We keep losing tenders from technical colleges and public training centres because we have no small robot to offer. They want a floor-standing six-axis industrial arm for teaching cells that also do real handling and assembly jobs for local firms. It needs 900 mm reach to the wrist centre and has to carry 5 kg, gripper included. The base should swing at least 150° each way at 150°/s or more. Repeatability should be ±0.1 mm or better. Many of the cells load a machine through a 220 mm square hatch, so the forearm must go 350 mm in at any roll.

It bolts to the colleges' standard floor plate, four M12 on a 160 mm square, and nothing on the base may stick out more than 350 mm behind its axis, connectors included (leave the loose cables out of that). Tools fit ISO 9409-1-40-4-M6. Supply is 220 V single phase. The control cabinet is a separate job. Keep the arm under 55 kg so a small workshop hoist can handle it. The rooms are dusty, with the odd splash, but nobody hoses them down. Students will crash it, so the arm's own cables run inside, the main joints need hard stops, and it mustn't drop when the power fails. The tenders cite ISO 10218-1. A college technician must be able to do the routine upkeep, down to swapping a motor, in their own workshop with hand tools.

Reckon on 300 a year. It's a mid-priced product: tenders are won on price, but they score upkeep too. We have our own turning, milling, grinding, sheet-metal, welding, paint and assembly, and the usual outside firms for castings, forgings, mouldings, extrusions, gears, rubber, plating and circuit boards.

The designer's answer:

## What 5 kg at 900 mm asks of each joint

A 400 mm upper arm and a 400 mm forearm set 30 mm above the elbow, on a shoulder 100 mm ahead of the base axis, reach 100 + 400 + √(400² + 30²) = 901 mm. The tool face lies 95 mm beyond the wrist centre.

The worst static case is the arm level and straight. With estimated masses, the shoulder holds (5×0.90 + 2.5×0.83 + 6.3×0.63 + 4.5×0.40 + 11×0.17) × 9.81 ≈ 139 N m. The same sum gives about 50 N m at the elbow and 5.4 N m at the wrist.

A 3,000 rpm motor and 150°/s at the base allow a ratio of 120 at most, so I take 100:1.

| Joint | Motor | Ratio | Rated / peak, N m | Static need, N m | Speed |
|---|---|---|---|---|---|
| J1 | 750 W | 100 | 158 / 433 | none | 176°/s |
| J2 | 750 W | 100 | 158 / 433 | 139 | 176°/s |
| J3 | 400 W | 100 | 82 / 204 | 50 | 148°/s |
| J4 | 100 W | 80 | 15 / 43 | 5.4, wrist bent | 237°/s |
| J5 | 100 W | 80 | 15 / 43 | 5.4 | 237°/s |
| J6 | 100 W | 50 | 5.4 / 18 | 5 kg up to 110 mm off axis | 400°/s |

For J2 the motor sets the rating: 0.7 × 100 × (2.39 − 0.12) = 158.9 N m, rounded down to 158, after belt, gear and seal losses. The reducers set the peaks, so the drives' current must be capped.

## Choices that the hatch and the repeatability settle

| Question | Taken | Alternative | Why it loses |
|---|---|---|---|
| Motor position | Away from the joint's axis, with a belt | On the joint's axis | J5's 95 mm motor would end 46 + 95 = 141 mm from the middle. The forearm becomes 219 × 112 mm, a 246 mm diagonal, and sticks in the hatch at some rolls |
| Reducer | Strain wave | Planetary | One arcminute of play is 0.29 mm at the tool, 995 mm out |
| Links | Sand-cast aluminium | Welded steel boxes | 2.9 times the weight at equal wall |
| | | Die casting | 300 a year doesn't carry a die for each of more than ten shapes |

## Three forks built alike

Shoulder, elbow and wrist each hold the moving link between two cheeks. The reducer, with its own crossed rollers, joins it to the near cheek. A journal and a ball bearing sit in the far one, about 117 mm from the rollers at the shoulder. The far outer ring slides in its seat, so only the reducer fixes the link sideways. The belts of J2, J3 and J5 lie under the near covers, J6's under the far one.

The five hollow reducers are the open type. Each gets two turned caps that hold the input bearings and lip seals, and is greased for life. The front cap also centres the reducer on its seat.

J6's belt drives a cross shaft on the J5 axis, then a mitre pair. That keeps its motor out of the wrist, but J6's motor must turn along whenever J5 moves, and the controller has to correct for it.

At 433 N m the upper arm's waist, about 92 × 94 mm outside, sees under 10 MPa, where A356 yields at about 80 MPa even untreated. Casting thickness and stiffness set the walls, not strength.

## Pieces at 300 a year

| Pieces | Material | Process |
|---|---|---|
| Base, turret, upper arm, elbow housing, forearm neck and fork, wrist body | aluminium A356 | cored sand casting, milled, painted |
| Covers and elbow cap | aluminium A356 | sand casting, walls from 3.5 mm |
| J1 ring, wrist nose, caps, pulleys, bearing cartridge | aluminium 6061-T6 | turned, then milled or drilled where needed |
| Turret lid | aluminium 6061-T6 | milled from plate |
| Tool flange | stainless steel 303 | turned |
| Journals, wrist shafts | steel C45 | turned, seats ground |
| Service posts | steel C45 | turned |
| J1 stop dog and block | 42CrMo4 | quenched and tempered, then milled |
| Motor plates, bottom plate | steel S235 | laser-cut |
| Connector plate | aluminium 5052-H32 | laser-cut |
| Cable clamps | steel DC01 | laser-cut, bent |
| Sleeves, journal liners | acetal | turned |
| J1 stop pads | acetal | cut from sheet |
| Gaskets, cable cushions | nitrile rubber | cut from sheet |
| Battery board | FR4 | etched and populated |

Sand casting asks for 1 to 2° of draft outside, 2 mm of stock on machined faces, and chills or risers at the thick screw bosses.

Motors, reducers, belts, motor pulleys, mitre gears, bearings, seals, buffers and connectors are bought.

## Stops meant to survive students

J2, J3 and J5 run into polyurethane 1.5° past their software limits. At the elbow, 204 N m at 74 mm is 2.76 kN on about 258 mm² of buffer, or 11 MPa. J5's pads see more: 43 N m at 35 mm is 1.23 kN on at most 80 mm², or 15 MPa. Both pressures have yet to be set against the buffer maker's limit.

J1 turns ±175°. With 1.5° of overrun at each end, that leaves the stop's two teeth only 7° of the circle. A steel tooth under the reducer's flange meets a tooth on a steel block: 433 N m at 67 mm is 6.5 kN, about 190 MPa on the flanks and 390 MPa in bending at the block tooth's root. Both pieces must therefore be quenched and tempered, to yield at 900 MPa, which the model doesn't call for yet. A full-speed crash, estimated at 94 J, needs more give than that. So the block can slide in a groove of the base and crush an acetal pad, 10 × 6 mm in section.

J4 and J6 have only the controller's limits.

## Cables on the axes

The harness crosses J1 to J4 on their axes, so it twists and isn't pulled. It runs through a 30.5 mm sleeve at J1, lined journals at J2 and J3, and a 15 mm sleeve at J4. Rubber cushions and clips grip it on both sides of each joint. The hardest twist is at J1: 175° over 630 mm, or 278° a metre, on cable rated for 360°.

In-line connectors behind the elbow cap part the wrist's leads from the main harness. The two main plugs stand on the back of the base.

## Putting it together, and taking it apart

1. Build the wrist, set it in the fork, then add neck and elbow housing.
2. Lay the J1 stop's block and pads in the base, set the J1 ring on them, and lower the turret with its reducer and dog onto the ring.
3. Slide the upper arm into the turret and the elbow into the upper arm; journals follow from the far side, input shafts and front caps from the near side.
4. Thread the harness, tension the belts, zero the joints with pins and keys, close the covers.

Each motor sits on a slotted plate that slides 3 mm either way to tension its belt. The backup cell is on the connector plate, and a capacitor keeps the encoder counts while it is changed. The elbow's crown takes an M10 eye bolt.

## Check against the brief

- **Reach 900 mm:** met, 901 mm.
- **5 kg:** met at the flange, with 14% in hand at J2 on estimated masses. The load's centre may lie up to 190 mm ahead of the flange, on its axis; there J4 and J5 reach their rated 15 N m: (15 − 5.4) / 49 N = 0.196 m. J2 then holds 149 of its 158 N m, so the links must be weighed before that distance is promised.
- **Base ±150° at 150°/s:** met, ±175° at 176°/s.
- **±0.1 mm:** to be tested.
- **Hatch:** met. 403 mm of forearm and wrist, 157 × 112 mm, has a 193 mm diagonal.
- **350 mm behind the axis:** met, 303 mm over the plugs.
- **Floor and tool patterns, 220 V:** met. Tools centre in the 25 mm recess, as the 77 mm disc has no outer pilot for them.
- **Under 55 kg:** estimated at 45 kg, to be weighed.
- **Dust and splashes:** gaskets and lip seals fitted, to be tested.
- **Arm's cables inside:** met.
- **No drop on power failure:** missed until the belts of J2 and J3 are sized for a crash. Every motor has a spring-applied brake. J2's must hold up to 149/100 = 1.5 N m, to be tested. The brakes hold through the belts, so a torn belt would let its joint drop, and the arm is propped before a belt comes off. Before release, the belts of J2 and J3 therefore have to be sized to survive a full-speed crash with ample reserve. Their pull, as the stop halts the arm and the motor runs on, has to be worked out from the rotor's inertia and the buffer's give, and set against the belt maker's limits for teeth and cords. J2's motor pulley ends 0.5 mm short of the shaft's end, so a wider belt there needs a new layout. The upkeep plan has both belts changed every 5,000 hours and after any such crash. Whether the wrist's lighter load calls for the same has to be settled in the risk assessment.
- **Hard stops:** fitted on J1, J2, J3 and J5; crashes at full speed are to be tested on all four. The pressures on J3's and J5's polyurethane buffers are worked out for peak torque only, J2's not yet, and all the buffers are changed after such a crash.
- **ISO 10218-1:** to be assessed together with the cabinet. J1's stop can't be adjusted, so a narrower working range has to come from safety-rated limits there.
- **Service with hand tools:** met, with the hoist's help at J1: its motor comes out from below, so the arm must be unbolted and lifted. Before anyone reaches under it, it is bolted onto four service posts that come in its box: turned steel, 30 mm thick and 350 mm long, with an M12 stud below for the floor plate and an M12 thread on top for the floor bolts. They go into the plate while the arm hangs to one side. The motor, 171 mm long with its shaft, comes out between them. Standing loose, the arm could tip; bolted down, level and loaded, it pulls on one post with about (139 + 29.3 × 9.81 × 0.1) / 0.226 = 742 N, or 9 MPa on an M12 thread's 84 mm², where C45 yields above 300 MPa. The harness runs through J1's belt, which has to pass over the freed connector plate. J4's belt needs the wrist connectors parted, and the wrist lead clip and the elbow's screw for the forearm's earth wire undone.
- **Middle price:** not costed; quotes for the bought units and castings have to be added up with our own hours before release.

The model still lacks three things called for above: J2 and J3 belts sized to survive a full-speed crash, the four service posts for J1, and the heat treatment of J1's stop dog and block.

Weak spots that stay open:

- After a hard J1 crash, the turret and ring come off to change the pads; J5's pads need the wrist out of its fork. We must ask the buyer whether the colleges can take that on. If not, the pads must be made reachable from outside.
- J4, J5 and J6 reach top speed at 3,160 to 3,330 rpm, a little above rated. The motor maker has to confirm that speed, or J4 and J5 are held to 225°/s and J6 to 360°/s.
- No air or signal lines for the tool run inside; the buyer has yet to say whether the grippers need them.

design.py (build123d, millimetres) builds the pieces and their assembly, and ends with product, the parts list, where each made piece names the folder of its shop programs. Its other words: bodies: what moves as one, the first standing still; joins: how the copies of a body hold; joints: a tree, each at 0 in the pose drawn; couples: gears, screws, belts and cables; cables: drawn only; order: each copy with the way it comes from, and how far; show: about six seconds of the product at work; stands: false if it is held, hung or bolted down; mounted: what a wall, door or bench holds; yearly: how many are made in a year; spec: the ratings, loads, sizes and flows of such a product; drives: what moves each axis; tools: tool points with their payload. Part 1 of 5:

FILE: design.py
"""Six-axis industrial arm, 900 mm reach, 5 kg payload: sand-cast links, servo motors, toothed belts and strain wave reducers."""

import math
from functools import cache
from typing import NamedTuple

from build123d import *


# Links are drawn in side view: X along the link, Y across it, Z toward the belt side ("near"). The mould parts at Z = 0.
# An outline is a chain of circles (x, y, radius), anticlockwise, joined by tangents; a negative radius is a hollow.
# A section is (x, y from, y to, half width, corner radius at y from, corner radius at y to).

# ---------------------------------------------------------------- axes
SHOULDER = (100, 442)
UPPER_ARM, ELBOW_RISE, FOREARM, TOOL_FACE = 400, 30, 400, 95
POSE = {"J1": 0, "J2": 24.3, "J3": -16.1, "J4": 0, "J5": -92, "J6": 0}  # from the upright arm with level forearm and straight wrist
RANGE = {"J1": (-175, 175), "J2": (-150, 50), "J3": (-50, 120), "J4": (-175, 175), "J5": (-120, 120), "J6": (-180, 180)}
SPEED = {"J1": 176, "J2": 176, "J3": 148, "J4": 237, "J5": 237, "J6": 400}
PAYLOAD = 5

# ---------------------------------------------------------------- casting, fits, threads
# Cap screws are class 12.9, and all screws go in with thread locker.
DRAFT, POCKET_DRAFT, STOCK, PRINT = 1, 2, 2, 15  # cast walls lean away from the parting
PLAY, LEAD = 0.04, 0.5  # a pilot's clearance and a lead-in chamfer
EDGE_BREAK = 0.35  # cut edges that a hand meets are broken on the mill, or the piece is tumbled; they are drawn sharp
GRIP, SMALL_GRIP, SLIP = 0.01, 0.006, 0.02  # inner rings are pressed on their shafts (k5), outer rings slide in their seats (H7)
PITCH = {3: 0.5, 4: 0.7, 5: 0.8, 6: 1, 8: 1.25, 10: 1.5}
TAP_DRILL = {3: 2.5, 4: 3.3, 5: 4.2, 6: 5, 8: 6.8, 10: 8.5}
CLEAR = {3: 3.4, 4: 4.5, 5: 5.5}
HEAD = {3: 5.5, 4: 7, 5: 8.5}
COUNTERBORE = {3: 6, 4: 8, 5: 10}
COUNTERSINK = {3: 6.72, 4: 8.96, 5: 11.2}
KEY = {3: 2.5, 4: 3, 5: 4, 8: 6}
WASHER = {3: (7, 0.5), 4: (9, 0.8), 5: (10, 1)}
DRILL_POINT = 140
DOWEL, DOWEL_LENGTH, DOWEL_HOLE, DOWEL_PROUD = 4, 10, 4.1, 2.5  # a dowel stands out less than the pilot that leads it


# ---------------------------------------------------------------- bought units
class Motor(NamedTuple):
    """AC servo with brake and absolute encoder; the flange face is at z = 0 and the shaft points to +z."""
    watts: int
    frame: float
    length: float
    flange: float
    pilot: float
    pcd: float
    screw: int
    screws: int
    shaft: float
    shaft_length: float
    key: float
    belt_line: float
    lead: float
    grams: int
    rated: float
    peak: float


class Reducer(NamedTuple):
    """Open hollow strain wave unit; the circular spline's face is at z = 0 and the flexspline's flange ends at z = -length.
    Two turned caps close it, each with a bearing and a lip seal for the input shaft, and it is packed with grease for life.
    The front cap is its pilot, and enters the spline by recess; its seal ends at z = nose. The rear cap's flange, back thick, lies under the flexspline's.
    drag: of both seals, in N m at the input."""
    size: int
    ratio: int
    flange: float
    flange_pcd: float
    flange_screws: int
    spline: float
    spline_pcd: float
    spline_screws: int
    screw: int
    pilot: float
    recess: float
    nose: float
    front: str
    rear: str
    collar_pcd: float
    bore: float
    neck: float
    length: float
    boss: float
    back: float
    ring: tuple
    cap_ring: tuple
    grams: int
    rated: float
    peak: float
    drag: float

    @property
    def collar(self):
        return BEARINGS[self.front][0]

    @property
    def collar_end(self):
        return self.nose + PULLEY_GAP + COLLAR_SEAT

    @property
    def depth(self):
        return self.length + self.back

    @property
    def end(self):
        return -self.length - REAR_BOSS


class Belt(NamedTuple):
    """HTD belt and its two like pulleys, whose grooves have a round root, flared flanks and rounded tips."""
    pitch: float
    width: float
    teeth: int
    back: float
    pitch_line: float
    groove_depth: float
    root: float
    tip: float

    @property
    def radius(self):
        return round(self.teeth * self.pitch / math.tau - self.pitch_line, 2)


M750 = Motor(750, 80, 141, 8, 70, 90, 5, 4, 19, 30, 6, 20.5, 5.5, 2800, 2.39, 7.16)
M400 = Motor(400, 60, 120, 7.5, 50, 70, 4, 4, 14, 30, 5, 21.5, 5, 1500, 1.27, 3.82)
M100 = Motor(100, 40, 95, 5, 30, 46, 4, 2, 8, 19, 0, 14, 4, 640, 0.32, 0.95)
R32 = Reducer(32, 100, 142, 132, 12, 115, 100, 16, 5, 88, 7, 21, "6810", "6809", 44, 36, 6, 32, 88, 3, (116, 2), (85, 1.5), 2620, 178, 433, 0.12)
R25 = Reducer(25, 100, 110, 102, 12, 90, 77, 12, 4, 68, 6, 11, "6809", "6807", 36.5, 28, 5, 26, 68, 2, (90, 1.5), (65, 1.5), 1280, 87, 204, 0.09)
R17 = Reducer(17, 80, 80, 74, 8, 64, 54, 8, 3, 47, 4, 8, "6806", "6805", 25, 20, 4.5, 23, 50, 3, (65, 1), (45, 1), 545, 19, 43, 0.04)
WIDE_BELT = Belt(5, 15, 40, 1.7, 0.57, 2.16, 1.6, 0.48)
ELBOW_BELT = Belt(5, 9, 36, 1.7, 0.57, 2.16, 1.6, 0.48)
SMALL_BELT = Belt(3, 6, 40, 1.2, 0.38, 1.28, 0.91, 0.3)
FLANK_ANGLE = 7
EFFICIENCY = 0.7  # of belt and strain wave gear together, without the seals
PILOT_LENGTH, COLLAR_SEAT, COLLAR_THREAD, PULLEY_GAP, SLEEVE_FLANGE, FLAT = 3, 2, 6.5, 0.5, 3, 0.5
CAP_RECESS, CAP_FLANGE, CAP_NOSE_WALL, REAR_BOSS, RING_SHOULDER, END_FLOAT = 2.5, 3, 4, 10, 1.5, 0.2
INPUT_SEAL_RISE, INPUT_SEAL_WIDTH, SEAL_STOP = 5, 4, 1  # section of the input shafts' lip seals, and the shoulder behind them
CENTRES = {"J1": 125, "J2": 132.5, "J3": 160, "J4": 45, "J5": 108, "J6": 153}  # for belts 450, 465, 500, 210, 336 and 426 long
ENCODER_LEAD = 4
EARTH_LEAD = 3
MOTOR_PLUG, PLUG_NOSE, PLUG_EXIT, PLUG_BOOT, PLUG_ROOM = (13, 9, 10), (6, 6.6, 7.6), 8, 9, 23  # angled plugs; room: in front of a socket, to draw one
# J6's cup unit, with its flange on z = 0, its mitre gears, and the bearings and seals
CUP_RATIO, CUP_RATED, CUP_PEAK = 50, 5.4, 18
CUP_FLANGE, CUP_FLANGE_LENGTH, CUP_PCD, CUP_BODY, CUP_BODY_LENGTH = 73, 6, 67, 58, 16
CUP_OUTPUT, CUP_OUTPUT_PCD, CUP_LENGTH, CUP_BORE, CUP_SCREWS = 50, 42, 22.5, 6, 8
CUP_HUB, CUP_KEY_WAY, CUP_RING, CUP_OUTPUT_RING = 9, 8, (50, 1.5), (10, 1.5)
MITRE_TEETH, MITRE_MODULE, MITRE_FACE, MITRE_BACK, MITRE_HUB = 20, 1, 5, 22, 16
BEARINGS = {"6812": (60, 78, 10), "6808": (40, 52, 7), "698": (8, 19, 6), "6810": (50, 65, 7), "6809": (45, 58, 7), "6807": (35, 47, 7), "6806": (30, 42, 7), "6805": (25, 37, 7)}
BEARING_GRAMS = {"6812": 105, "6808": 33, "698": 7, "6810": 52, "6809": 40, "6807": 29, "6806": 26, "6805": 22}
JOURNAL_SEAL, TOOL_SEAL, CROSS_SEAL, BORE_PLUG = (60, 68, 4), (50, 58, 4), (10, 16, 4), (R17.bore, 4)
O_RING_MIDDLE = 0.39  # of the cord; the groove is twice as deep
O_RING_GROOVE = {1: 1.5, 1.5: 2.15}  # width for each cord, on a spigot

# ---------------------------------------------------------------- base
BARREL, BARREL_TOP, BASE_WALL = 78, 221, 6
BOX_BACK, BOX_TOP, BOX_HALF, BOX_FRAME, BOX_EDGE = -217, 210, 64, 14, 3
FOOT, FOOT_TOP, FOOT_CORNER, FOOT_PAD, UNDERSIDE, COVE = 100, 15.5, 16, 35, 5, 4
FOOT_BOLTS, FOOT_DOWELS = 80, [(92, -45), (92, 45)]  # M12 bolts on a 160 square
FOOT_HOLE, FOOT_SEAT, FOOT_DOWEL = 13.5, 26, 8
BASE_PLAN = [(0, 0, BARREL), (-73, 98, -42), (-106, BOX_HALF - 20, 20), (-240, BOX_HALF - 8, 8), (-240, 8 - BOX_HALF, 8), (-106, 20 - BOX_HALF, 20), (-73, -98, -42)]
ZERO_PAD = [(-42, 198, 2), (42, 198, 2), (42, 210.5, 2), (27.5, 216, -3), (22, 220, 2), (-22, 220, 2), (-27.5, 216, -3), (-42, 210.5, 2)]
ZERO_FACE, ZERO_HEIGHT, ZERO_PITCH, ZERO_SCREW = 79, 205.5, 37, 6
DECK, DECK_BORE, RING_SPIGOT, MOTOR_POST = 210, 76, 120, 179.5
PULLEY_ROOM = 206
GAUGE_PORT, GAUGE_PLUG = (-100, -42), 8  # a plugged hole for the J1 belt's tension gauge
EARTH_POST = (-180, 41)
BOTTOM_PLAN = [(0, 0, 85), (-74, 83, -20), (BOX_BACK + 5, 59, 4), (BOX_BACK + 5, -59, 4), (-74, -83, -20)]
BOTTOM_SCREWS = [(x, side * y) for x, y in ((-209, 56), (-135, 57), (-30, 73), (56, 56)) for side in (1, -1)]
BOTTOM_THICK, BOTTOM_CLAMP = 3.04, (6, 0)
PANEL_HEIGHT, PANEL, PANEL_WINDOW, PANEL_THICK = 106, (116, 190), (86, 168), 4.76
PANEL_SCREWS = [(x, y) for x in (-50, 50) for y in (-86, 0, 86)]
SOCKETS, SOCKET_FLANGE, SOCKET_THICK, SOCKET_BODY, SOCKET_BOLTS, SOCKET_THREAD = (61, 131), 57, 6, 40, 23.5, 48
BOARD, BOARD_THICK, BOARD_HEIGHT, BOARD_STANDOFF = (82, 34), 1.6, 171, 5
BOARD_HOLES = [(x, y) for x in (-37, 37) for y in (-13, 13)]
BACKUP_PLUG, HOLDER_PEGS = (-24, -11), [(-23.2, 13.3), (23.2, 1.3)]  # a JST XH plug and an AA cell holder
PANEL_EARTH = (-36, -10)
RING, RING_TOP, J1_FACE, TURRET_BOTTOM = 155, 238, 227, 240
RING_PILOT, RING_BORE, RING_TRACK = 85, 148, 224  # the J1 stop's dog runs in a track round the reducer

# ---------------------------------------------------------------- the forks of J2 and J3 with their journals and cover walls
LINK_HALF, CHEEK, SPLINE_SEAT, RIM_WALL, FAR_WALL = 58, 63, 62, 5, 46
BEARING_SEAT, JOURNAL_SEAT, JOURNAL_HEAD, JOURNAL_BORE, JOURNAL_PCD = 78, 56, 80.5, 36, 48
LINER_BORE, LINER_COLLAR, LINER_SEAT, LINER_PLAY = 32, 40, 2, 0.2  # an acetal liner keeps the harness off the journal and the casting
BEARING_FLOAT, SEAL_LIP = 0.5, 63  # the reducer alone fixes a link along its axis; the seal stops on a lip of this bore
COVER_WALL, COVER_SEAT, COVER_POCKET, COVER_SCREW, COVER_THREAD, BOSS = 3.5, 4, 14.5, 5, 8.5, 6
GASKET, GASKET_GAP = 1, 0.8  # as cut, and as squeezed by the screws' torque

# ---------------------------------------------------------------- turret
LOBE, LOWER_LOBE = 75, (17, 322)
TURRET_OUTLINE = [(*SHOULDER, LOBE), (-161, 534, -200), (*LOWER_LOBE, LOBE), (217, 272, -130)]
TURRET_RIM, TURRET_FLOOR, J2_SCREW_SEAT, J2_PLATE, TURRET_DECK = 88, 72, 74, 75, 278
J2_BELT_ANGLE, SADDLE, TURRET_CLAMP, TURRET_EARTH = 55, 81, (-62, -6), (-80, -42)
SHOULDER_SCREWS = [(67, 503, 118), (165, 438, -15), (115, 369, -40), (79, 309, -15), (52, 269, -55), (-49, 317, 185), (-31, 367, 137), (25, 428, 160)]  # x, y, way out
SHOULDER_BAND = [(*SHOULDER, 69), (-112, 458, -141), (-43, 316, 13), (*LOWER_LOBE, 73), (42, 267, 13), (149, 273, -93)]
SHOULDER_LOW, SHOULDER_HIGH = 18, 23
LID_CENTRE, LID_SLOPE, LID_THICK, LID_END = (-42, 376), 41, 6, 38
LID_OUTLINE = [(13, 0, 58), (28, -52, 6), (28, 52, 6)]
LID_WINDOW = [(8, 0, 36), (15, -33, 6), (15, 33, 6)]
LID_SCREWS = [(-35, -20, 203), (27, -50, 0), (27, 50, 0), (-35, 20, 157)]
LID_SEAT, LID_POCKET = 2.5, 9

# ---------------------------------------------------------------- upper arm
HUB = 77
ARM_HUB = [(0, 0, HUB), (80, -64, -20), (93, -38, 6), (90, -19, 4)]
ARM_NECK = [(20, -30, 68, 55, 18, 16), (50, -31, 73, 56, 18, 22), (80, -39, 74.5, 56, 20, 28), (100, -37, 71.5, 52, 24, 30),
            (120, -23, 68.5, 47, 24, 30), (140, -26, 72.5, 50, 20, 24), (160, -40, 77.5, 62, 12, 14), (180, -39.5, 79, 77, 5, 5)]
ARM_NECK_ROOM = [(79, -22, 46, 42, 16, 16), (105, -18, 46, 41, 16, 16), (132, -16, 62, 41, 16, 18), (160, -32, 71, 52, 12, 14), (192, -32, 72, 53, 10, 10)]
ARM_CHEEK = [(UPPER_ARM, 0, 60), (235, -417, 500), (160, 72, 6), (160, -35, 6), (280, -199, -160)]
ELBOW_COVER = [(UPPER_ARM, 0, 60), (235, -417, 500), (193, 69.5, 12), (203, -21, 15), (280, -198, -160)]
ELBOW_PANEL = [(UPPER_ARM, 0, 46), (235, -417, 486), (150, 50, 13), (150, -6, 13), (280, -198, -174)]
ELBOW_PANEL_ROOM = [(UPPER_ARM, 0, 40), (235, -417, 480), (202, 53.5, 9), (206, -6, 9), (280, -198, -180)]
ELBOW_PANEL_END, ELBOW_LOW, ELBOW_HIGH = ((186, 30), 4), 12.5, 18.5
ELBOW_SCREWS = [(454, -3, -3), (396, -54, -95), (331, -36, -101), (267, -32, -90), (200, -24, -135), (189, 70, 135), (256, 75, 88), (320, 67, 80), (385, 55, 80)]
ARM_BAY = [(199, -23, 6), (278, -24, 6), (278, 68, 6), (194, 69, 6)]
ARM_RIM, ARM_FLOOR, J3_SCREW_SEAT, BAY_FLOOR, J3_PLATE, ARM_CROTCH = 78, 69, 70, 60, 62, 294
J3_BELT_ANGLE, ARM_DIMPLE = -8, (99, 59)
ARM_WEB, ARM_WEB_HALF = [(96, -60, 3), (130, -60, 3), (130, -27, 3), (96, -27, 3)], 34  # the web behind the hub's lug stands back from both sides
BAY_CLAMP, ARM_EARTHS, ARM_EARTH_SEAT = -120, [(-70, -25), (-182, -39)], 77  # along the belt line from J3
ARM_RELIEF = [(272, -52, 3), (310, -52, 3), (310, -14, 3)]  # clears the corners of the rolling forearm

# ---------------------------------------------------------------- elbow housing, about the J3 axis
J4_FACE = 90
J4_WALL, J4_PLATE = 83, 45
HOUSING_SECTIONS = [(-85, -59, 85.5, LINK_HALF, 4, 20), (55, -59, 83, LINK_HALF, 4, 20), (95, -17, 82, LINK_HALF - 2, 22, 20)]
HOUSING_ROOM = [(-100, -53, 79, FAR_WALL, 4, 12), (52, -53, 77, FAR_WALL, 4, 12), (J4_WALL - STOCK, -22, 76, FAR_WALL, 14, 12)]
HOUSING_SCOOP = [(20, -5, 8), (68, -5, 8), (68, 49, 8), (20, 49, 8)]
HOUSING_CHIN, CHIN_DEPTH = [(35, -70, 8), (100, -70, 8), (100, -29, 8), (35, -29, 8)], 4  # under the J4 nose, both sides stand back
SCOOP_DEPTH, CROWN_BOSS, CROWN_TOP = 6, 34, 92
EYE_BOLT, EYE_DEPTH, EYE_PAD = 10, 18, 66  # the crown takes a DIN 580 M10 eye bolt
ELBOW_EARTHS = [(-48, -44, 37), (-44, 60, -38)]  # for the wires from the upper arm and to the forearm
CAP_SEAM, CAP_TILT = -64, 8
CAP_SECTIONS = [(-STOCK, -59.5, 86, 58.1), (4, -59, 80, 57.5), (10, -56, 62, 53), (15, -48, 36, 44), (18, -36, 8, 30)]  # height, y from, y to, half width
CAP_SCREWS = [(x, y, 90 - math.copysign(90, x)) for x in (-51, 51) for y in (-36, 29)]
CAP_SEAT, CAP_POCKET = 3, 12

# ---------------------------------------------------------------- forearm, along the J4 axis from above J3
NECK_START, SEAM, COVER_START = 91.5, 178, 205
NECK_SECTIONS = [(88, -52.5, 52.5, 56, 21, 21), (111, -49, 49, 55, 22, 22), (134, -47.5, 47.5, 57, 23, 23), (157, -49, 49, 62, 22, 22), (182, -53.5, 53.5, 69.5, 15, 15)]
NECK_ROOM = [(124, -41, 41, 48, 18, 18), (144, -41, 41, 52, 18, 18), (168, -44, 44, 58, 14, 14)]
NECK_WALL, NECK_OPENING, SPIGOT, SEAM_PCD, SEAM_BORE, SEAM_DOWEL = 170, 62, 38, 50, 30, (0, 38)
COLLAR_SECTIONS = [(174, -52.2, 52.2, 67, 17.5, 17.5), (208, -54.5, 54.5, 78, 6, 6)]
WRIST_END = 46


def forearm_outline(start, corner):
    return [(start + corner, corner - 53.5, corner), (290, 46.5, 100), (355, -146, -100), (FOREARM, 0, WRIST_END), (355, 146, -100), (290, -46.5, 100), (start + corner, 53.5 - corner, corner)]


WRIST_SCREWS = [(237, 47, 90), (311, 45, 83), (375, 40, 90), (439, 0, 0), (375, -40, -90), (311, -45, -83), (237, -47, -90), (213, 0, 180)]
FORK_RIM, FORK_FLOOR, FORK_BAY, FORK_PLATE, FORK_CROTCH, FORK_WALL, FORK_WINDOW = 60, 52, 46, 48, 322, 190, 23
WRIST_COVER_HIGH, WRIST_COVER_LOW, WRIST_RAMP = 17.5, 11.5, (293, 335)
FORK_RELIEF, FORK_RELIEF_HALF = [(332, 26, 3), (332, 63, 3), (302, 63, 3)], 30  # clears the tool flange
FORK_EARTH = (219, 37, 54)

# ---------------------------------------------------------------- wrist, along the J6 axis from the wrist centre
WRIST_HALF, WRIST_CHEEK, WRIST_SPLINE_SEAT, J5_SCREW_SEAT, WRIST_BEARING_SEAT = 42, 47, 46, 53, 55
WRIST_HUB = [(0, 0, 44), (46, -33, -6), (52, -21, 6), (52, 21, 6), (46, 33, -6)]
NOSE, NOSE_START, NOSE_SEAM, NOSE_END = 77, 48, 63, 80.5
TOOL_NECK, TOOL_DISC = 62, 86
TOOL_PCD, TOOL_RECESS, TOOL_RECESS_DEPTH, TOOL_DOWEL = 40, 25, 6, 6  # ISO 9409-1-40-4-M6
WRIST_JOURNAL_SEAT, WRIST_JOURNAL_HEAD, WRIST_JOURNAL_PCD, CARTRIDGE = 40, 57, 31, 24
CARTRIDGE_SEAT, CARTRIDGE_FLANGE, CARTRIDGE_END, CARTRIDGE_PCD, CUP_SEAT = 50, 44, 54, 36, 60
SHAFT, SHAFT_SHOULDER, SHAFT_TIP, MITRE_SCREW = 8, 10, 9, 17
SHAFT_END = CUP_SEAT + CUP_HUB - 0.3  # short of the wave generator's hub, so that the end screw clamps it


# ---------------------------------------------------------------- stops and zero marks
class Buffer(NamedTuple):
    """A polyurethane block with bushed screw holes; its seat is on z = 0, and Y runs along the joint's axis."""
    width: float
    length: float
    thick: float
    floor: float
    screw: int
    holes: tuple


OVERTRAVEL = 1.5  # the stops are met this far past each end of the range; J4 and J6 have only the controller's limits
SHOULDER_BUFFER, ELBOW_BUFFER = Buffer(20, 100, 16, 6, 5, ((0, -40), (0, 40))), Buffer(22, 14, 14, 4, 4, ((0, 0),))
BUFFER_BITE, BUFFER_BACKING = 8, 13  # of its screws, and the metal behind its seat
ARM_STRIKES = [(86, -45), (52, 74.6)]  # where the upper arm's lug and its back meet the buffers in the turret's saddle
LUG_ANGLE, LUG_RADIUS, LUG_WIDTH = 44, 74, 20  # the elbow housing's lug, which meets the buffers on two ears of the far cheek
EAR = [(50, 2.2, 2), (83, 2.2, 2), (76, 11, 4), (38, 20, 2)]  # y counts from the buffer's seat, which the drafted face reaches at the screw
STOP_PIN, STOP_PIN_HOLE, STOP_PIN_LENGTH, STOP_RADIUS, STOP_GROOVE, STOP_DEPTH = 8, 7.98, 28, 35, 10, 11  # J5: a pin in the far cheek, and a groove with two pads
PULL_THREAD, PULL_DEPTH = 5, 8  # ISO 8735: a puller draws the pin before the wrist comes out
# J1: a dog under the reducer's flange meets a block that lies in a groove of the base, between two pads. Their two teeth share what the travel leaves of a turn.
# In a crash the block slides under the ring and crushes a pad, which is narrower and lower than the groove so that it can bulge
TOOTH_ANGLE, TOOTH_HEIGHT = 180 - RANGE["J1"][1] - OVERTRAVEL, 3.5
DOG_WIDTH, DOG_THICK = 14, 5
BLOCK_RADIUS, BLOCK_WIDTH, BLOCK_ANGLE, BLOCK_SEAT, BLOCK_PLAY = 67.5, 12, 36, 214, 0.2
WINDOW_ANGLE = 15  # the block's tooth stands through a window of the ring
PAD_ANGLE, PAD_WIDTH, PAD_THICK, PAD_PLAY = 45, 10, 6, 0.3
# Zeroing: a key drops into a pair of notches (J4, J6; at J1 it is a gauge on the base's far pad), or a pin into a pair of holes.
ZERO_KEY, WRIST_KEY, KEY_DEPTH, ROLL_KEY, ZERO_PIN = 6, 4, 4, 52, 6
ZERO_HOLES = {"J2": (58, 55, 76, 0), "J3": (51, 50, 76, 0), "J5": (35, -90, 54, -90)}  # radius, angle and height on the far cheek, and the joint's angle when the pin is in


# ---------------------------------------------------------------- sheet pieces
class Plate(NamedTuple):
    """A motor plate: X points to the reducer, and the slots let it slide that way to tension the belt."""
    motor: Motor
    thick: float
    outline: list
    slots: list
    screw: int
    length: float


# The front slots of the large plate stand close together, because J1's belt runs past their post.
LARGE_PLATE = Plate(M750, 6.35, [(55, -24, 8), (55, 24, 8), (32, 33, 9), (-32, 33, 9), (-55, 24, 8), (-55, -24, 8), (-32, -33, 9), (32, -33, 9)], [(-52, -24), (-52, 24), (52, -14), (52, 14)], 5, 14)
ELBOW_PLATE = Plate(M400, 4.76, [(25, -25, 8), (25, 25, 8), (19, 39, 7), (-19, 39, 7), (-25, 25, 8), (-25, -25, 8), (-19, -39, 7), (19, -39, 7)], [(x, y) for x in (-16, 16) for y in (-39, 39)], 4, 14)
ROLL_PLATE = Plate(M100, 4.76, [(16.5, -30, 6), (16.5, 16.5, 6), (-16.5, 16.5, 6), (-30.5, 10, 6), (-30.5, -30, 6)], [(13, -30), (-18, -30), (-27.5, 10)], 4, 10)
WRIST_PLATE = Plate(M100, 4.76, [(16, -31, 6), (16, 31, 6), (-16, 31, 6), (-16, -31, 6)], [(x, y) for x in (-12, 12) for y in (-31, 31)], 4, 10)
SLIDE = 3
CLAMP_SPAN, CLAMP_HEIGHT, CLAMP_WIDTH, CLAMP_THICK, CLAMP_BEND, CLAMP_PITCH, CLAMP_LENGTH = 32, 13, 13, 1.21, 1.5, 48, 58
# The harness lies in two layers, power and encoder, with a column for each axis and the earth wires at its edge. Split rubber cushions and P-clips grip it.
LAYER, COLUMN, EARTH_BESIDE = 2.4, {"J4": -6.3, "J5": -2.1, "J6": 2.1, "J3": 6.8, "J2": 12.3}, 3.5
LEADS = {"J2": M750.lead, "J3": M400.lead, **dict.fromkeys(("J4", "J5", "J6"), M100.lead)}
BUNDLES = {"base": ("J4", "J5", "J6", "J3", "J2"), "bay": ("J4", "J5", "J6", "J3"), "elbow": ("J4", "J5", "J6"), "forearm": ("J5", "J6")}
CUSHION_THICK, CUSHION_SQUEEZE, CUSHION_SLIT, CUSHION_SEAT = 8, 2, 0.6, 34
CLAMP_WINDOW = CUSHION_THICK  # takes the square tab that keys a cushion into its clamp
TERMINAL_THICK, TERMINAL_END = 0.8, (15, 0, 2)
# Each of the wrist's four leads has an in-line connector behind the elbow cap, slim enough to pass the J4 sleeve beside the other leads.
COUPLER, COUPLER_SOCKET, COUPLER_PLUG, COUPLER_NOSE, COUPLER_TAIL = 9.5, 32, 28, (7, 8), (6.5, 4)


class Clip(NamedTuple):
    """A P-clip as closed, in the elbow housing. The bundle runs along its X and its screw lies toward Y; it stands at seat, facing the cap, turned by turn."""
    bore: tuple
    corner: float
    screw: float
    seat: tuple
    turn: float = 0

    @property
    def stand(self):
        return self.bore[1] / 2 + CLIP_WALL

    @property
    def middle(self):
        return self.seat[0] - self.stand, *self.seat[1:]

    @property
    def hole(self):
        return polar(self.screw, 90 + self.turn, (self.seat[1], -self.seat[2]))


CLIP_WALL, CLIP_WIDTH, CLIP_BOSS = 2, 12, 4.5
J3_CLIP = Clip((9.2, 16), 2, 12, (-10, -23, -29))
COUPLER_CLIP = Clip((2 * COUPLER, 2 * COUPLER), COUPLER / 2, 16, (-42, -12, -25))
J4_CLIP = Clip((9.2, 11), 2, 12, (-44, 56, -2), -90)
CLIPS = {"Cable clip": J3_CLIP, "Connector clip": COUPLER_CLIP, "Wrist lead clip": J4_CLIP}
COUPLER_FACE = -1  # where the connectors part, along the housing's Y

# ---------------------------------------------------------------- frames
NEAR = Plane.XY
FAR = Plane((0, 0, 0), (1, 0, 0), (0, 0, -1))
ABOVE = Plane((0, 0, 0), (1, 0, 0), (0, 1, 0))
BELOW = Plane((0, 0, 0), (1, 0, 0), (0, -1, 0))
AHEAD = Plane((0, 0, 0), (0, 1, 0), (1, 0, 0))
BEHIND = Plane((0, 0, 0), (0, 1, 0), (-1, 0, 0))
PANEL_PLANE = Plane((BOX_BACK, PANEL_HEIGHT, 0), (0, 0, 1), (-1, 0, 0))
LID_PLANE = Plane(Pos(*LID_CENTRE) * Rot(Z=LID_SLOPE) * ABOVE.location)
CAP_PLANE = Plane(Pos(CAP_SEAM, 0) * Rot(Z=-CAP_TILT) * Plane((0, 0, 0), (0, 0, 1), (-1, 0, 0)).location)
J2_LINE = Pos(*SHOULDER) * Rot(Z=J2_BELT_ANGLE)
J3_LINE = Pos(UPPER_ARM, 0) * Rot(Z=J3_BELT_ANGLE)
J2_BAY, J3_BAY = J2_LINE * Pos(-CENTRES["J2"], 0), J3_LINE * Pos(-CENTRES["J3"], 0)
J5_BAY, J6_BAY = Pos(FOREARM - CENTRES["J5"], 0), Pos(FOREARM - CENTRES["J6"], 0)
J4_BAY = Pos(ELBOW_RISE - CENTRES["J4"], 0)
TURN = {"J2": 90 + POSE["J2"], "J3": POSE["J3"] - 90, "J5": POSE["J5"]}

SIDE = Plane.XZ.location
ARM = SIDE * Pos(*SHOULDER) * Rot(Z=TURN["J2"])
ELBOW = ARM * Pos(UPPER_ARM, 0) * Rot(Z=TURN["J3"])
FORE = ELBOW * Pos(0, ELBOW_RISE)
WRIST = FORE * Pos(FOREARM, 0) * Rot(Z=TURN["J5"])
TOOL = WRIST * AHEAD.location
FLIP = FAR.location


# ================================================================ sketches and features
def polar(radius, angle, centre=(0, 0)):
    return centre[0] + radius * math.cos(math.radians(angle)), centre[1] + radius * math.sin(math.radians(angle))


def bolt_circle(pcd, count, centre=(0, 0), half_step=False):
    return [polar(pcd / 2, (k + half_step / 2) * 360 / count, centre) for k in range(count)]


def moved(place, points):
    """Points or circles of a sketch, carried to another place in their plane."""
    return [(*tuple((place * Pos(x, y)).position)[:2], *rest) for x, y, *rest in points]


def flipped(points):
    """Points, or screws with their way out, as seen from the other side."""
    return [(x, -y, *(-angle for angle in rest)) for x, y, *rest in points]


def box_outline(x0, x1, y0, y1, r=1):
    return [(x0 + r, y0 + r, r), (x1 - r, y0 + r, r), (x1 - r, y1 - r, r), (x0 + r, y1 - r, r)]


def centred(width, height, r):
    return box_outline(-width / 2, width / 2, -height / 2, height / 2, r)


def bow(radius, width, angle):
    """A round-ended strip about the origin, from -angle to angle."""
    return [(*polar(radius, angle), width / 2), (0, 0, width / 2 - radius), (*polar(radius, -angle), width / 2), (0, 0, radius + width / 2)]


def sector(radius, width, angle, corner=1):
    """A strip about the origin with radial ends, from -angle to angle."""
    inner, outer = radius - width / 2, radius + width / 2
    end = [(*polar(r, angle - math.degrees(math.asin(corner / r))), corner) for r in (outer - corner, inner + corner)]
    return [*end, (0, 0, -inner), *[(x, -y, r) for x, y, r in end[::-1]], (0, 0, outer)]


def arcs(circles, inset=0):
    """The arcs of an outline as (centre, radius, first angle, last angle); tangents join each to the next."""
    normals = [math.degrees(math.atan2(b[1] - a[1], b[0] - a[0]) - math.acos(round((a[2] - b[2]) / math.dist(a[:2], b[:2]), 12))) for a, b in zip(circles, circles[1:] + circles[:1])]
    found = []
    for (x, y, r), first, last in zip(circles, normals[-1:] + normals, normals):
        sweep = (last - first) % 360 if r > 0 else -((first - last) % 360)
        radius = max(r - inset, 0.5) if r > 0 else r - inset
        shift = (r - inset - radius) / math.cos(math.radians(sweep / 2))
        found.append((polar(shift, first + sweep / 2, (x, y)), radius, first, first + sweep))
    return found


def outline(circles, inset=0, z=0):
    with BuildSketch(Plane.XY.offset(z)) as sketch:
        if len(circles) == 1:
            with Locations(circles[0][:2]):
                Circle(circles[0][2] - inset)
        else:
            spans = [[polar(r, angle, centre) for angle in (first, (first + last) / 2, last)] for centre, r, first, last in arcs(circles, inset)]
            with BuildLine():
                for span, following in zip(spans, spans[1:] + spans[:1]):
                    ThreePointArc(*span)
                    if math.dist(span[-1], following[0]) > 1e-6:
                        Line(span[-1], following[0])
            make_face()
    return sketch.sketch.face()


def drafted(circles, z0, z1, inset=0, draft=DRAFT, edge=0):
    """The outline at z0, narrowing toward z1, where its edge may be rounded."""
    with BuildPart() as part:
        loft([outline(circles, inset, z0), outline(circles, inset + abs(z1 - z0) * math.tan(math.radians(draft)), z1)], ruled=True)
        if edge:
            fillet(part.faces().sort_by(Axis.Z)[-1 if z1 > z0 else 0].edges(), edge)
    return part.part


def standing(circles, z0, z1, inset=0, edge=0):
    """A pad or a core print: the outline at z1, widening toward z0."""
    return drafted(circles, z0, z1, inset - abs(z1 - z0) * math.tan(math.radians(DRAFT)), edge=edge)


def both_sides(shape):
    with BuildPart() as part:
        add(shape)
        mirror(about=Plane.XY)
    return part.part


def prism(circles, half, inset=0, edge=0):
    """The outline at Z = +-half, drafted toward the parting."""
    return both_sides(standing(circles, 0, half, inset, edge))


def section(x, y0, y1, half, r0, r1, draft):
    crown = half * math.tan(math.radians(draft))
    with BuildSketch(Plane.YZ.offset(x)) as sketch:
        Polygon((y0 - crown, 0), (y0, -half), (y1, -half), (y1 + crown, 0), (y1, half), (y0, half), align=None)
        for y, r in ((y0, r0), (y1, r1)):
            fillet([v for v in sketch.vertices() if abs(v.X - y) < 1e-6 and abs(abs(v.Y) - half) < 1e-6], r)
    return sketch.sketch.face()


def eased(sections, count=21):
    """Sections at even steps, on curves that pass through the given ones and never overshoot them."""
    rates = [[(v - u) / (b[0] - a[0]) for u, v in zip(a, b)] for a, b in zip(sections, sections[1:])]
    slopes = [rates[0], *([2 * p * q / (p + q) if p * q > 0 else 0 for p, q in zip(a, b)] for a, b in zip(rates, rates[1:])), rates[-1]]
    rows = []
    for n in range(count):
        x = sections[0][0] + (sections[-1][0] - sections[0][0]) * n / (count - 1)
        k = max(k for k, row in enumerate(sections[:-1]) if row[0] <= x)
        step = sections[k + 1][0] - sections[k][0]
        t = (x - sections[k][0]) / step
        rows.append([(1 - t) ** 2 * ((1 + 2 * t) * a + t * step * p) + t * t * ((3 - 2 * t) * b + (t - 1) * step * q) for a, b, p, q in zip(sections[k], sections[k + 1], slopes[k], slopes[k + 1])])
    return rows


def lofted(sections, ruled=False, draft=DRAFT):
    with BuildPart() as part:
        loft([section(*row, draft) for row in sections], ruled=ruled)
    return part.part


def rod(plane, d, z0, z1, at=(0, 0)):
    with BuildPart() as part:
        with BuildSketch(plane.offset(z0)), Locations(at):
            Circle(d / 2)
        extrude(amount=z1 - z0)
    return part.part


def chamfered(profile):
    """A profile of (r, z) corners; a third number chamfers that corner."""
    points = []
    for before, (r, z, *size), after in zip(profile[-1:] + profile, profile, profile[1:] + profile[:1]):
        for other in (before, after) if size else ():
            share = size[0] / math.dist((r, z), other[:2])
            points.append((r + (other[0] - r) * share, z + (other[1] - z) * share))
        points += [] if size else [(r, z)]
    return points


def turned(profile):
    with BuildPart() as part:
        with BuildSketch(Plane.XZ):
            Polygon(*chamfered(profile), align=None)
        revolve(axis=Axis.Z)
    return part.part


def tube(bore, outside, z0, z1):
    return turned([(bore / 2, z0), (outside / 2, z0), (outside / 2, z1), (bore / 2, z1)])


def point_of(d):
    return d / 2 / math.tan(math.radians(DRILL_POINT / 2))


# Machined features. Each lies in the plane of one set-up, with Z toward the spindle.
class Facing(NamedTuple):
    """Takes off the stock above z inside a rectangle."""
    name: str
    z: float
    stock: float
    x: tuple
    y: tuple
    corner: float = 0

    def solids(self):
        with BuildPart() as part:
            with BuildSketch(Plane.XY.offset(self.z)) as sketch:
                with Locations((sum(self.x) / 2, sum(self.y) / 2)):
                    Rectangle(self.x[1] - self.x[0], self.y[1] - self.y[0])
                if self.corner:
                    fillet(sketch.vertices(), self.corner)
            extrude(amount=self.stock + 1)
        return [part.part]


class Bore(NamedTuple):
    """A round pocket, seat or spot face. cored: the hole that is there already; island: a spigot left standing; fit: bored to size, with a lead-in."""
    name: str
    d: float
    top: float
    bottom: float
    at: list = [(0, 0)]
    cored: float = 0
    fit: bool = False
    island: float = 0

    def solids(self):
        r, inner = self.d / 2, self.island / 2
        mouth = [(r, self.top - LEAD), (r + LEAD, self.top), (r + LEAD, self.top + 0.1)] if self.fit else [(r, self.top + 0.1)]
        middle = [(inner - LEAD, self.top + 0.1), (inner - LEAD, self.top), (inner, self.top - LEAD)] if inner else [(0, self.top + 0.1)]
        tool = turned([(inner, self.bottom), (r, self.bottom), *mouth, *middle])
        return [Pos(x, y) * tool for x, y, *_ in self.at]


class BackFace(NamedTuple):
    """A seat on the hidden side of a wall, cut through the wall's own bore; lead: with a lead-in on that side."""
    name: str
    d: float
    z: float
    through: float
    at: tuple = (0, 0)
    lead: bool = False

    def solids(self):
        r, bore, low = self.d / 2, self.through / 2, self.z - STOCK - 1
        mouth = [(bore + LEAD, self.z), (bore - LEAD, self.z + 2 * LEAD), (0, self.z + 2 * LEAD)] if self.lead else [(0, self.z)]
        return [Pos(*self.at) * turned([(0, low), (r, low), (r, self.z), *mouth])]


class Tapped(NamedTuple):
    name: str
    size: int
    top: float
    depth: float
    at: list

    @property
    def drilled(self):
        return self.depth + 2 * PITCH[self.size]

    def solids(self):
        r, core = self.size / 2, TAP_DRILL[self.size] / 2
        tool = turned([(0, -self.drilled - point_of(2 * core)), (core, -self.drilled), (core, -self.depth), (r, -self.depth), (r, 0.1), (0, 0.1)])
        return [Pos(x, y, self.top) * tool for x, y, *_ in self.at]


class Drilled(NamedTuple):
    """A plain hole; counterbore is (diameter, depth), countersink a diameter."""
    name: str
    d: float
    top: float
    depth: float
    at: list
    counterbore: tuple = ()
    countersink: float = 0
    reamed: bool = False

    def solids(self):
        r, mouth = self.d / 2, [(self.d / 2, 0.1)]
        if self.counterbore:
            mouth = [(r, -self.counterbore[1]), (self.counterbore[0] / 2, -self.counterbore[1]), (self.counterbore[0] / 2, 0.1)]
        if self.countersink:
            mouth = [(r, r - self.countersink / 2), (self.countersink / 2 + 0.1, 0.1)]
        tool = turned([(0, -self.depth - point_of(self.d)), (r, -self.depth), *mouth, (0, 0.1)])
        return [Pos(x, y, self.top) * tool for x, y, *_ in self.at]


class Notch(NamedTuple):
    """A screw pocket or key way that is open toward the edge; at holds (x, y, way out)."""
    name: str
    width: float
    top: float
    bottom: float
    at: list
    run: float = 16

    def solids(self):
        with BuildPart() as part:
            with BuildSketch(Plane.XY.offset(self.bottom)), Locations((self.run / 2, 0)):
                SlotCenterToCenter(self.run, self.width)
            extrude(amount=self.top + 1 - self.bottom)
        return [Pos(x, y) * Rot(Z=way) * part.part for x, y, way in self.at]


class Groove(NamedTuple):
    """An arc about the origin, from angle to angle."""
    name: str
    width: float
    top: float
    bottom: float
    radius: float
    angles: tuple

    def solids(self):
        with BuildPart() as part:
            with BuildSketch(Plane.XY.offset(self.bottom)):
                with BuildLine(mode=Mode.PRIVATE) as path:
                    CenterArc((0, 0), self.radius, self.angles[0], self.angles[1] - self.angles[0])
                SlotArc(path.wire(), self.width)
            extrude(amount=self.top + 0.1 - self.bottom)
        return [part.part]


def machine(work):
    """Cuts the features of each set-up, (name, plane, features), from the part being built."""
    for _, plane, features in work:
        for feature in features:
            add([plane.location * solid for solid in feature.solids()], mode=Mode.SUBTRACT)


def flange_holes(reducer, centre=(0, 0)):
    return bolt_circle(reducer.flange_pcd, reducer.flange_screws, centre, True)


def spline_holes(reducer, centre=(0, 0)):
    return bolt_circle(reducer.spline_pcd, reducer.spline_screws, centre, True)


def spline_dowel(reducer, centre=(0, 0)):
    return polar(reducer.spline_pcd / 2, 0, centre)


def motor_holes(motor):
    return [polar(motor.pcd / 2, 45 + k * 360 / motor.screws) for k in range(motor.screws)]


def flange_seat(reducer, top, floor, centre=(0, 0)):
    """The bore and tapped holes that take a reducer's flange in the link that it moves."""
    depth = {5: 12.5, 4: 10.2, 3: 10}[reducer.screw]
    return [Bore("reducer seat", reducer.flange, top, floor, [centre], reducer.boss, True),
            Tapped("reducer flange", reducer.screw, floor, depth, flange_holes(reducer, centre))]


def cap_flange(reducer):
    return reducer.spline_pcd + HEAD[reducer.screw] + 2


def spline_seat(reducer, centre, heads, face):
    """The pilot bore, screw holes and the seats for a circular spline and its front cap in a cheek."""
    return [Bore("seat of the front cap", cap_flange(reducer) + 2, heads + STOCK, heads, [centre], reducer.pilot - 2 * STOCK),
            Bore("reducer pilot", reducer.pilot, heads, face - STOCK - 1, [centre], reducer.pilot - 2 * STOCK, True),
            BackFace("spline seat", reducer.spline + 4, face, reducer.pilot, centre, True),
            Drilled("spline screws", CLEAR[reducer.screw], heads, heads - face + 1, spline_holes(reducer, centre)),
            Drilled("spline dowel", DOWEL_HOLE, heads, heads - face + 1, [spline_dowel(reducer, centre)])]


def plate_seat(plate, places, z):
    return [Bore("motor plate pads", 14.287 if plate.screw == 4 else 19.05, z + STOCK, z, places),
            Tapped("motor plate", plate.screw, z, round(plate.length - plate.thick + (5 if plate.screw == 4 else 1.6), 1), places)]


def link_turn(joint, angle):
    """How the moving link lies in the fixed one, with the joint at this angle."""
    return TURN[joint] - POSE[joint] + angle


def overrun(joint, side):
    return link_turn(joint, RANGE[joint][side > 0] + side * OVERTRAVEL)


def buffer_seat(buffer, link, side, x, y, z=0):
    """The plane on which a buffer stands whose face is at (x, y, z) of the overrunning link."""
    return Plane(link * Pos(x, y + side * buffer.thick, z) * (BELOW if side > 0 else ABOVE).location)


def buffer_holes(buffer, seats):
    return [("buffer seat", seat, [Tapped("buffer", buffer.screw, 0, BUFFER_BITE + 1.5, buffer.holes)]) for seat in seats]


def zero_boss(joint, centre, floor):
    """Stands on the far cheek, and runs into the bearing's boss."""
    radius, angle, top, _ = ZERO_HOLES[joint]
    return standing([(*polar(radius + out, angle, centre), ZERO_PIN - 0.5) for out in (-10, 0)], 1 - floor, -top)


def zero_place(joint, centre=(0, 0)):
    return flipped([polar(*ZERO_HOLES[joint][:2], centre)])


def cheek_zero(joint, centre, cheek):
    top = ZERO_HOLES[joint][2]
    return Drilled("zeroing pin", ZERO_PIN, top, top - cheek + 2, zero_place(joint, centre), reamed=True)


def link_zero(joint, face):
    radius, angle, _, pose = ZERO_HOLES[joint]
    return Drilled("zeroing pin", ZERO_PIN, face, 8, flipped([polar(radius, angle - link_turn(joint, pose))]), reamed=True)


def earth_point(seat, *at):
    """Bare metal and a thread of its own for each ring terminal."""
    return [Bore("earth seat", 14.287, seat + STOCK, seat, at), Tapped("earth screw", 4, seat, 10.5, at)]


def journal_seat(joint):
    return [Bore("journal pilot", BEARINGS["6812"][0], LINK_HALF, JOURNAL_SEAT, cored=JOURNAL_BORE - 2 * STOCK, fit=True),
            Bore("cable way", JOURNAL_BORE, JOURNAL_SEAT, FAR_WALL - 1, cored=JOURNAL_BORE - 2 * STOCK),
            Tapped("journal", 4, JOURNAL_SEAT, 12, bolt_circle(JOURNAL_PCD, 6)),
            link_zero(joint, LINK_HALF)]


SEAL_TOP = BEARING_SEAT - BEARINGS["6812"][2] - BEARING_FLOAT
SEAL_SEAT, LIP_BOSS = SEAL_TOP - JOURNAL_SEAL[2], 80


def bearing_seat(joint, centre):
    at, cored = flipped([centre]), SEAL_LIP - 2 * STOCK - 1
    return [Bore("bearing seat", BEARINGS["6812"][1] + SLIP, BEARING_SEAT, SEAL_TOP, at, cored, True),
            Bore("seal seat", JOURNAL_SEAL[1], SEAL_TOP, SEAL_SEAT, at, cored, True),
            Bore("seal lip", SEAL_LIP, SEAL_SEAT, SPLINE_SEAT - STOCK - 1, at, cored),
            BackFace("back of the seal lip", LIP_BOSS + 2, SPLINE_SEAT, SEAL_LIP, at[0]),
            cheek_zero(joint, centre, CHEEK)]


def clamp_holes(place):
    return moved(place, [(0, -CLAMP_PITCH / 2), (0, CLAMP_PITCH / 2)])


def earth_column(name):
    """The forearm's single wire nestles between the two layers."""
    return COLUMN[BUNDLES[name][0]] - (EARTH_LEAD if name == "forearm" else EARTH_BESIDE)


def bundle_middle(name):
    """The columns' distance to the middle of a cushion; the forearm's lies on the J4 axis."""
    last = BUNDLES[name][-1]
    return 0 if name == "forearm" else (earth_column(name) - EARTH_LEAD / 2 + COLUMN[last] + LEADS[last] / 2) / 2


def screw_bosses(screws, radius, z0, z1):
    """Bosses that run into the wall, for screws given as (x, y, way out)."""
    return [standing([(x, y, radius), (*polar(20, way, (x, y)), radius)], z0, z1) for x, y, way in screws]


def pads(points, radius, z0, z1):
    return [standing([(x, y, radius)], z0, z1) for x, y in points]


def compartment(pockets, screws, rim):
    """The room under a cover: pockets as (outline, inset, floor), less the bosses of the cover's screws."""
    with BuildPart() as room:
        for circles, inset, floor in pockets:
            add(drafted(circles, rim + STOCK + 1, floor, inset, POCKET_DRAFT, 2))
        add(screw_bosses(screws, BOSS, min(floor for *_, floor in pockets) - 1, rim + STOCK + 2), mode=Mode.SUBTRACT)
    return room.part


def far(shape):
    return shape.mirror(Plane.XY)


def fork_core(circles, half, edge, reducer, centre, far_bore, heads, seat, lip=0):
    """The gap between two cheeks, with the cored bores and the stock on the near cheek's seat and the far one's lip."""
    with BuildPart() as core:
        add(prism(circles, half, edge=edge))
        add(pads([centre], reducer.spline / 2 + 1, half + 1, half - 1 - STOCK), mode=Mode.SUBTRACT)
        if lip:
            add(pads([centre], lip / 2, -half - 1, STOCK + 1 - half), mode=Mode.SUBTRACT)
        add(pads([centre], reducer.pilot / 2 - STOCK - 0.5, half - 5, heads + STOCK + 5))
        add(pads([centre], far_bore / 2 - STOCK - 0.5, 5 - half, -seat - STOCK - 5))
    return core.part


def plug_window(motor, place, z0, z1):
    """Lets the two plugs of a motor be drawn and lifted out; its sockets face +Y of place."""
    half = motor.frame / 5 + MOTOR_PLUG[1] / 2 + 3
    return standing(moved(place, box_outline(-half, half, motor.frame / 4, 0.42 * motor.frame + PLUG_ROOM, 3)), z0, z1)


def motor_window(motor, place, z0, z1):
    return standing(moved(place, centred(motor.frame + 2 * SLIDE + 1, motor.frame + 3, 6)), z0, z1)

# ================================================================ base
def plan_column(y0, y1, inset=0):
    with BuildPart() as column:
        extrude(ABOVE.location * outline(BASE_PLAN, inset, y0), y1 - y0, dir=(0, 1, 0))
    return column.part


@cache
def base_skin():
    with BuildPart() as skin:
        add(plan_column(-10, BOX_TOP + 10))
        add(prism(box_outline(BOX_BACK - 40, FOOT, 1, BOX_TOP, 3), BARREL + 2), mode=Mode.INTERSECT)
        fillet(skin.edges().filter_by(lambda e: e.bounding_box().min.Y > BOX_TOP - 1 and e.bounding_box().size.Z + abs(e.center().Z) > 1), BOX_EDGE)
        add(prism(box_outline(BOX_BACK - STOCK, FOOT, -5, BOX_TOP + 5), BARREL + 2), mode=Mode.INTERSECT)
        pad = standing(ZERO_PAD, BARREL - 20, ZERO_FACE + STOCK)
        add([pad, far(pad)])
        add(rod(ABOVE, 2 * BARREL, BOX_TOP - 20, BARREL_TOP + 10) & prism(box_outline(-FOOT, FOOT, 0, BARREL_TOP + STOCK), BARREL + 2))
        with BuildPart():
            with BuildSketch(ABOVE.offset(-10)):
                RectangleRounded(2 * FOOT + 4, 2 * FOOT, FOOT_CORNER)
            extrude(amount=FOOT_TOP + 20)
            add(prism(box_outline(-FOOT, FOOT, -STOCK, FOOT_TOP, 1.5), FOOT + 1), mode=Mode.INTERSECT)
        with BuildSketch(Plane.XY):  # cove between barrel and foot
            Polygon((0, FOOT_TOP - 2), (BARREL + COVE, FOOT_TOP - 2), (BARREL + COVE, FOOT_TOP), (BARREL - 0.2, FOOT_TOP + COVE + 1), (0, FOOT_TOP + COVE + 1), align=None)
            with Locations((BARREL + COVE + 0.6, FOOT_TOP + COVE + 1)):
                Circle(COVE + 0.9, mode=Mode.SUBTRACT)
        revolve(axis=Axis.Y)
    return skin.part


@cache
def base_cores():
    post = -CENTRES["J1"]
    with BuildPart() as core:
        add(plan_column(-STOCK - PRINT, BOX_TOP - BASE_WALL, BASE_WALL))
        split(bisect_by=Plane.YZ.offset(BOX_BACK + BOX_FRAME))
        fillet(core.faces().sort_by(Axis.Y)[-1].edges().filter_by(lambda e: e.center().X > BOX_BACK + BOX_FRAME + 1), 3)
        add(rod(ABOVE, R32.spline_pcd + 16, DECK - 20, DECK - STOCK))
        add(rod(ABOVE, DECK_BORE - 2 * STOCK, DECK - 10, BARREL_TOP + PRINT))
        with BuildSketch(PANEL_PLANE.offset(PRINT)):
            RectangleRounded(*PANEL_WINDOW, 8)
        extrude(amount=-PRINT - BOX_FRAME - 1)
        with BuildSketch(ABOVE.offset(MOTOR_POST - STOCK)):  # posts for the motor plate and the earth screw
            for x, y in LARGE_PLATE.slots[1::2]:
                with Locations((post + x, 0)):
                    SlotCenterToCenter(2 * y, 11, rotation=90)
            with Locations((EARTH_POST[0], -EARTH_POST[1] - 9)):
                SlotCenterToCenter(18, 10, rotation=90)
        extrude(amount=40, mode=Mode.SUBTRACT)
        with BuildSketch(ABOVE.offset(ZERO_HEIGHT - 9)), Locations((0, -BARREL + 5), (0, BARREL - 5)):  # metal behind the zeroing pads
            Rectangle(2 * FOOT, 22)
        extrude(amount=20, mode=Mode.SUBTRACT)
        with BuildSketch(ABOVE.offset(-30)), Locations(*BOTTOM_SCREWS[2:4]):
            Circle(5)
        extrude(amount=30 + FOOT_TOP, mode=Mode.SUBTRACT)
    return [core.part]


FOOT_HOLES = [(x, y) for x in (-FOOT_BOLTS, FOOT_BOLTS) for y in (-FOOT_BOLTS, FOOT_BOLTS)]
PANEL_SEAT = -PANEL_THICK - GASKET_GAP
RELIEF = FOOT - FOOT_PAD
RING_DOWEL = polar(R32.spline_pcd / 2, 180)
GROOVE_ENDS, WINDOW_ENDS = [(180 - angle, 180 + angle) for angle in (BLOCK_ANGLE + PAD_ANGLE, WINDOW_ANGLE)]
BASE_WORK = [
    ("underside", BELOW, [
        Facing("foot pads", 0, 4, (BOX_BACK - 5, FOOT + 5), (-FOOT - 1, FOOT + 1)),
        Facing("relief along the foot", -UNDERSIDE, UNDERSIDE, (BOX_BACK - 25, FOOT + 20), (-RELIEF, RELIEF), 10),
        Facing("relief across the foot", -UNDERSIDE, UNDERSIDE, (-RELIEF, RELIEF), (-FOOT - 20, FOOT + 20), 10),
        Bore("seat of the spline screws", R32.spline_pcd + 13, STOCK - DECK, -DECK, cored=DECK_BORE - 2 * STOCK),
        Bore("room for the motor pulley", 78, BASE_WALL + 1 - BOX_TOP, -PULLEY_ROOM, [(-CENTRES["J1"], 0)]),
        Facing("motor posts", -MOTOR_POST, STOCK, (-CENTRES["J1"] - 66, -CENTRES["J1"] + 66), (-40, 40), 10),
        Bore("earth post", 19.05, STOCK - MOTOR_POST, -MOTOR_POST, [(EARTH_POST[0], EARTH_POST[1] - 3)]),
        plate_seat(LARGE_PLATE, moved(Pos(-CENTRES["J1"], 0), LARGE_PLATE.slots), -MOTOR_POST)[1],
        Tapped("earth screw", 4, -MOTOR_POST, 10.5, [EARTH_POST]),
        Tapped("bottom plate", 3, -UNDERSIDE, 6, BOTTOM_SCREWS),
        Drilled("M12 floor bolts", FOOT_HOLE, 0, FOOT_TOP + 3, FOOT_HOLES),
        Drilled("floor dowels", FOOT_DOWEL, -UNDERSIDE, FOOT_TOP - 1, FOOT_DOWELS, reamed=True)]),
    ("top", ABOVE, [
        Facing("ring seat", BARREL_TOP, 4, (-BARREL - 1, BARREL + 1), (-ZERO_FACE - 3, ZERO_FACE + 3)),
        Bore("ring pilot", RING_SPIGOT, BARREL_TOP, BARREL_TOP - PILOT_LENGTH, cored=DECK_BORE - 2 * STOCK, fit=True),
        Bore("pulley way", DECK_BORE, BARREL_TOP - PILOT_LENGTH, DECK - STOCK - 1, cored=DECK_BORE - 2 * STOCK),
        Drilled("spline screws", CLEAR[5], BARREL_TOP - PILOT_LENGTH, 10, spline_holes(R32)),
        Drilled("ring dowel", DOWEL, BARREL_TOP - PILOT_LENGTH, 10, [RING_DOWEL], reamed=True),
        Groove("groove of the J1 stop block and its pads", BLOCK_WIDTH, BARREL_TOP, BLOCK_SEAT, BLOCK_RADIUS, GROOVE_ENDS),
        Tapped("J1 stop pads", 3, BLOCK_SEAT, 6, [polar(BLOCK_RADIUS, angle) for angle in GROOVE_ENDS]),
        *[Bore("seat of a floor bolt", FOOT_SEAT, FOOT_TOP + 1, FOOT_TOP - STOCK, [hole], FOOT_HOLE) for hole in FOOT_HOLES],
        Tapped("belt gauge port", GAUGE_PLUG, BOX_TOP + 2, 11, [GAUGE_PORT])]),
    ("back", PANEL_PLANE, [
        Facing("back", 0, 4, (-BOX_HALF - 1, BOX_HALF + 1), (-PANEL_HEIGHT - 2, BOX_TOP - PANEL_HEIGHT + 3)),
        Facing("panel recess", PANEL_SEAT, -PANEL_SEAT, (-PANEL[0] / 2 - 0.3, PANEL[0] / 2 + 0.3), (-PANEL[1] / 2 - 0.3, PANEL[1] / 2 + 0.3), 8),
        Tapped("panel", 4, PANEL_SEAT, 7.6, PANEL_SCREWS)]),
    *[(name, plane, [
        Facing("zeroing pad", ZERO_FACE, STOCK, (-50, 50), (ZERO_HEIGHT * up - 20, ZERO_HEIGHT * up + 20)),
        Tapped("zeroing gauge", ZERO_SCREW, ZERO_FACE, 10, [(x, ZERO_HEIGHT * up) for x in (-ZERO_PITCH, ZERO_PITCH)]),
        Drilled("zeroing pin", ZERO_PIN, ZERO_FACE, 10, [(0, ZERO_HEIGHT * up)], reamed=True)]) for name, plane, up in (("near side", NEAR, 1), ("far side", FAR, -1))],
]


def cast_link(skin, cores, work):
    with BuildPart() as link:
        add(skin)
        for core in cores:
            add(core, mode=Mode.SUBTRACT)
        machine(work)
    return link.part


def make_base():
    return cast_link(base_skin(), base_cores(), BASE_WORK)


# ================================================================ turret
J1_FLOOR = J1_FACE + R32.depth
J2_SLOTS = moved(J2_BAY, LARGE_PLATE.slots)
TURRET_CLAMP_PLACE = J2_LINE * Pos(*TURRET_CLAMP)
TURRET_EARTH_PLACE = moved(J2_LINE, [TURRET_EARTH])
SADDLE_SEATS = [buffer_seat(SHOULDER_BUFFER, Pos(*SHOULDER) * Rot(Z=overrun("J2", side)), side, *strike) for side, strike in zip((-1, 1), ARM_STRIKES)]


def turret_profile(bottom, lift):
    """The barrel from the side, cut off along the lid's slope, lift above its seat."""
    slope = moved(Pos(*LID_CENTRE) * Rot(Z=LID_SLOPE), [(LID_END - 3, lift - 1, 1), (-70, lift - 1, 1)])
    return [(slope[1][0], bottom + 1, 1), (100, bottom + 1, 1), (100, slope[0][1], 1), *slope]


def clamp_rib(place, z0, z1):
    return standing([(x, y, 5) for x, y in clamp_holes(place)], z0, z1)


def saddle_blocks(margin, half, z0, z1):
    """Room for each buffer, or the metal behind it."""
    side = SHOULDER_BUFFER.width / 2 + margin
    with BuildPart() as block:
        extrude(outline(box_outline(-side, side + 14, -half, half, 3), z=z0), z1 - z0, dir=(0, 0, 1))
    return [seat.location * block.part for seat in SADDLE_SEATS]
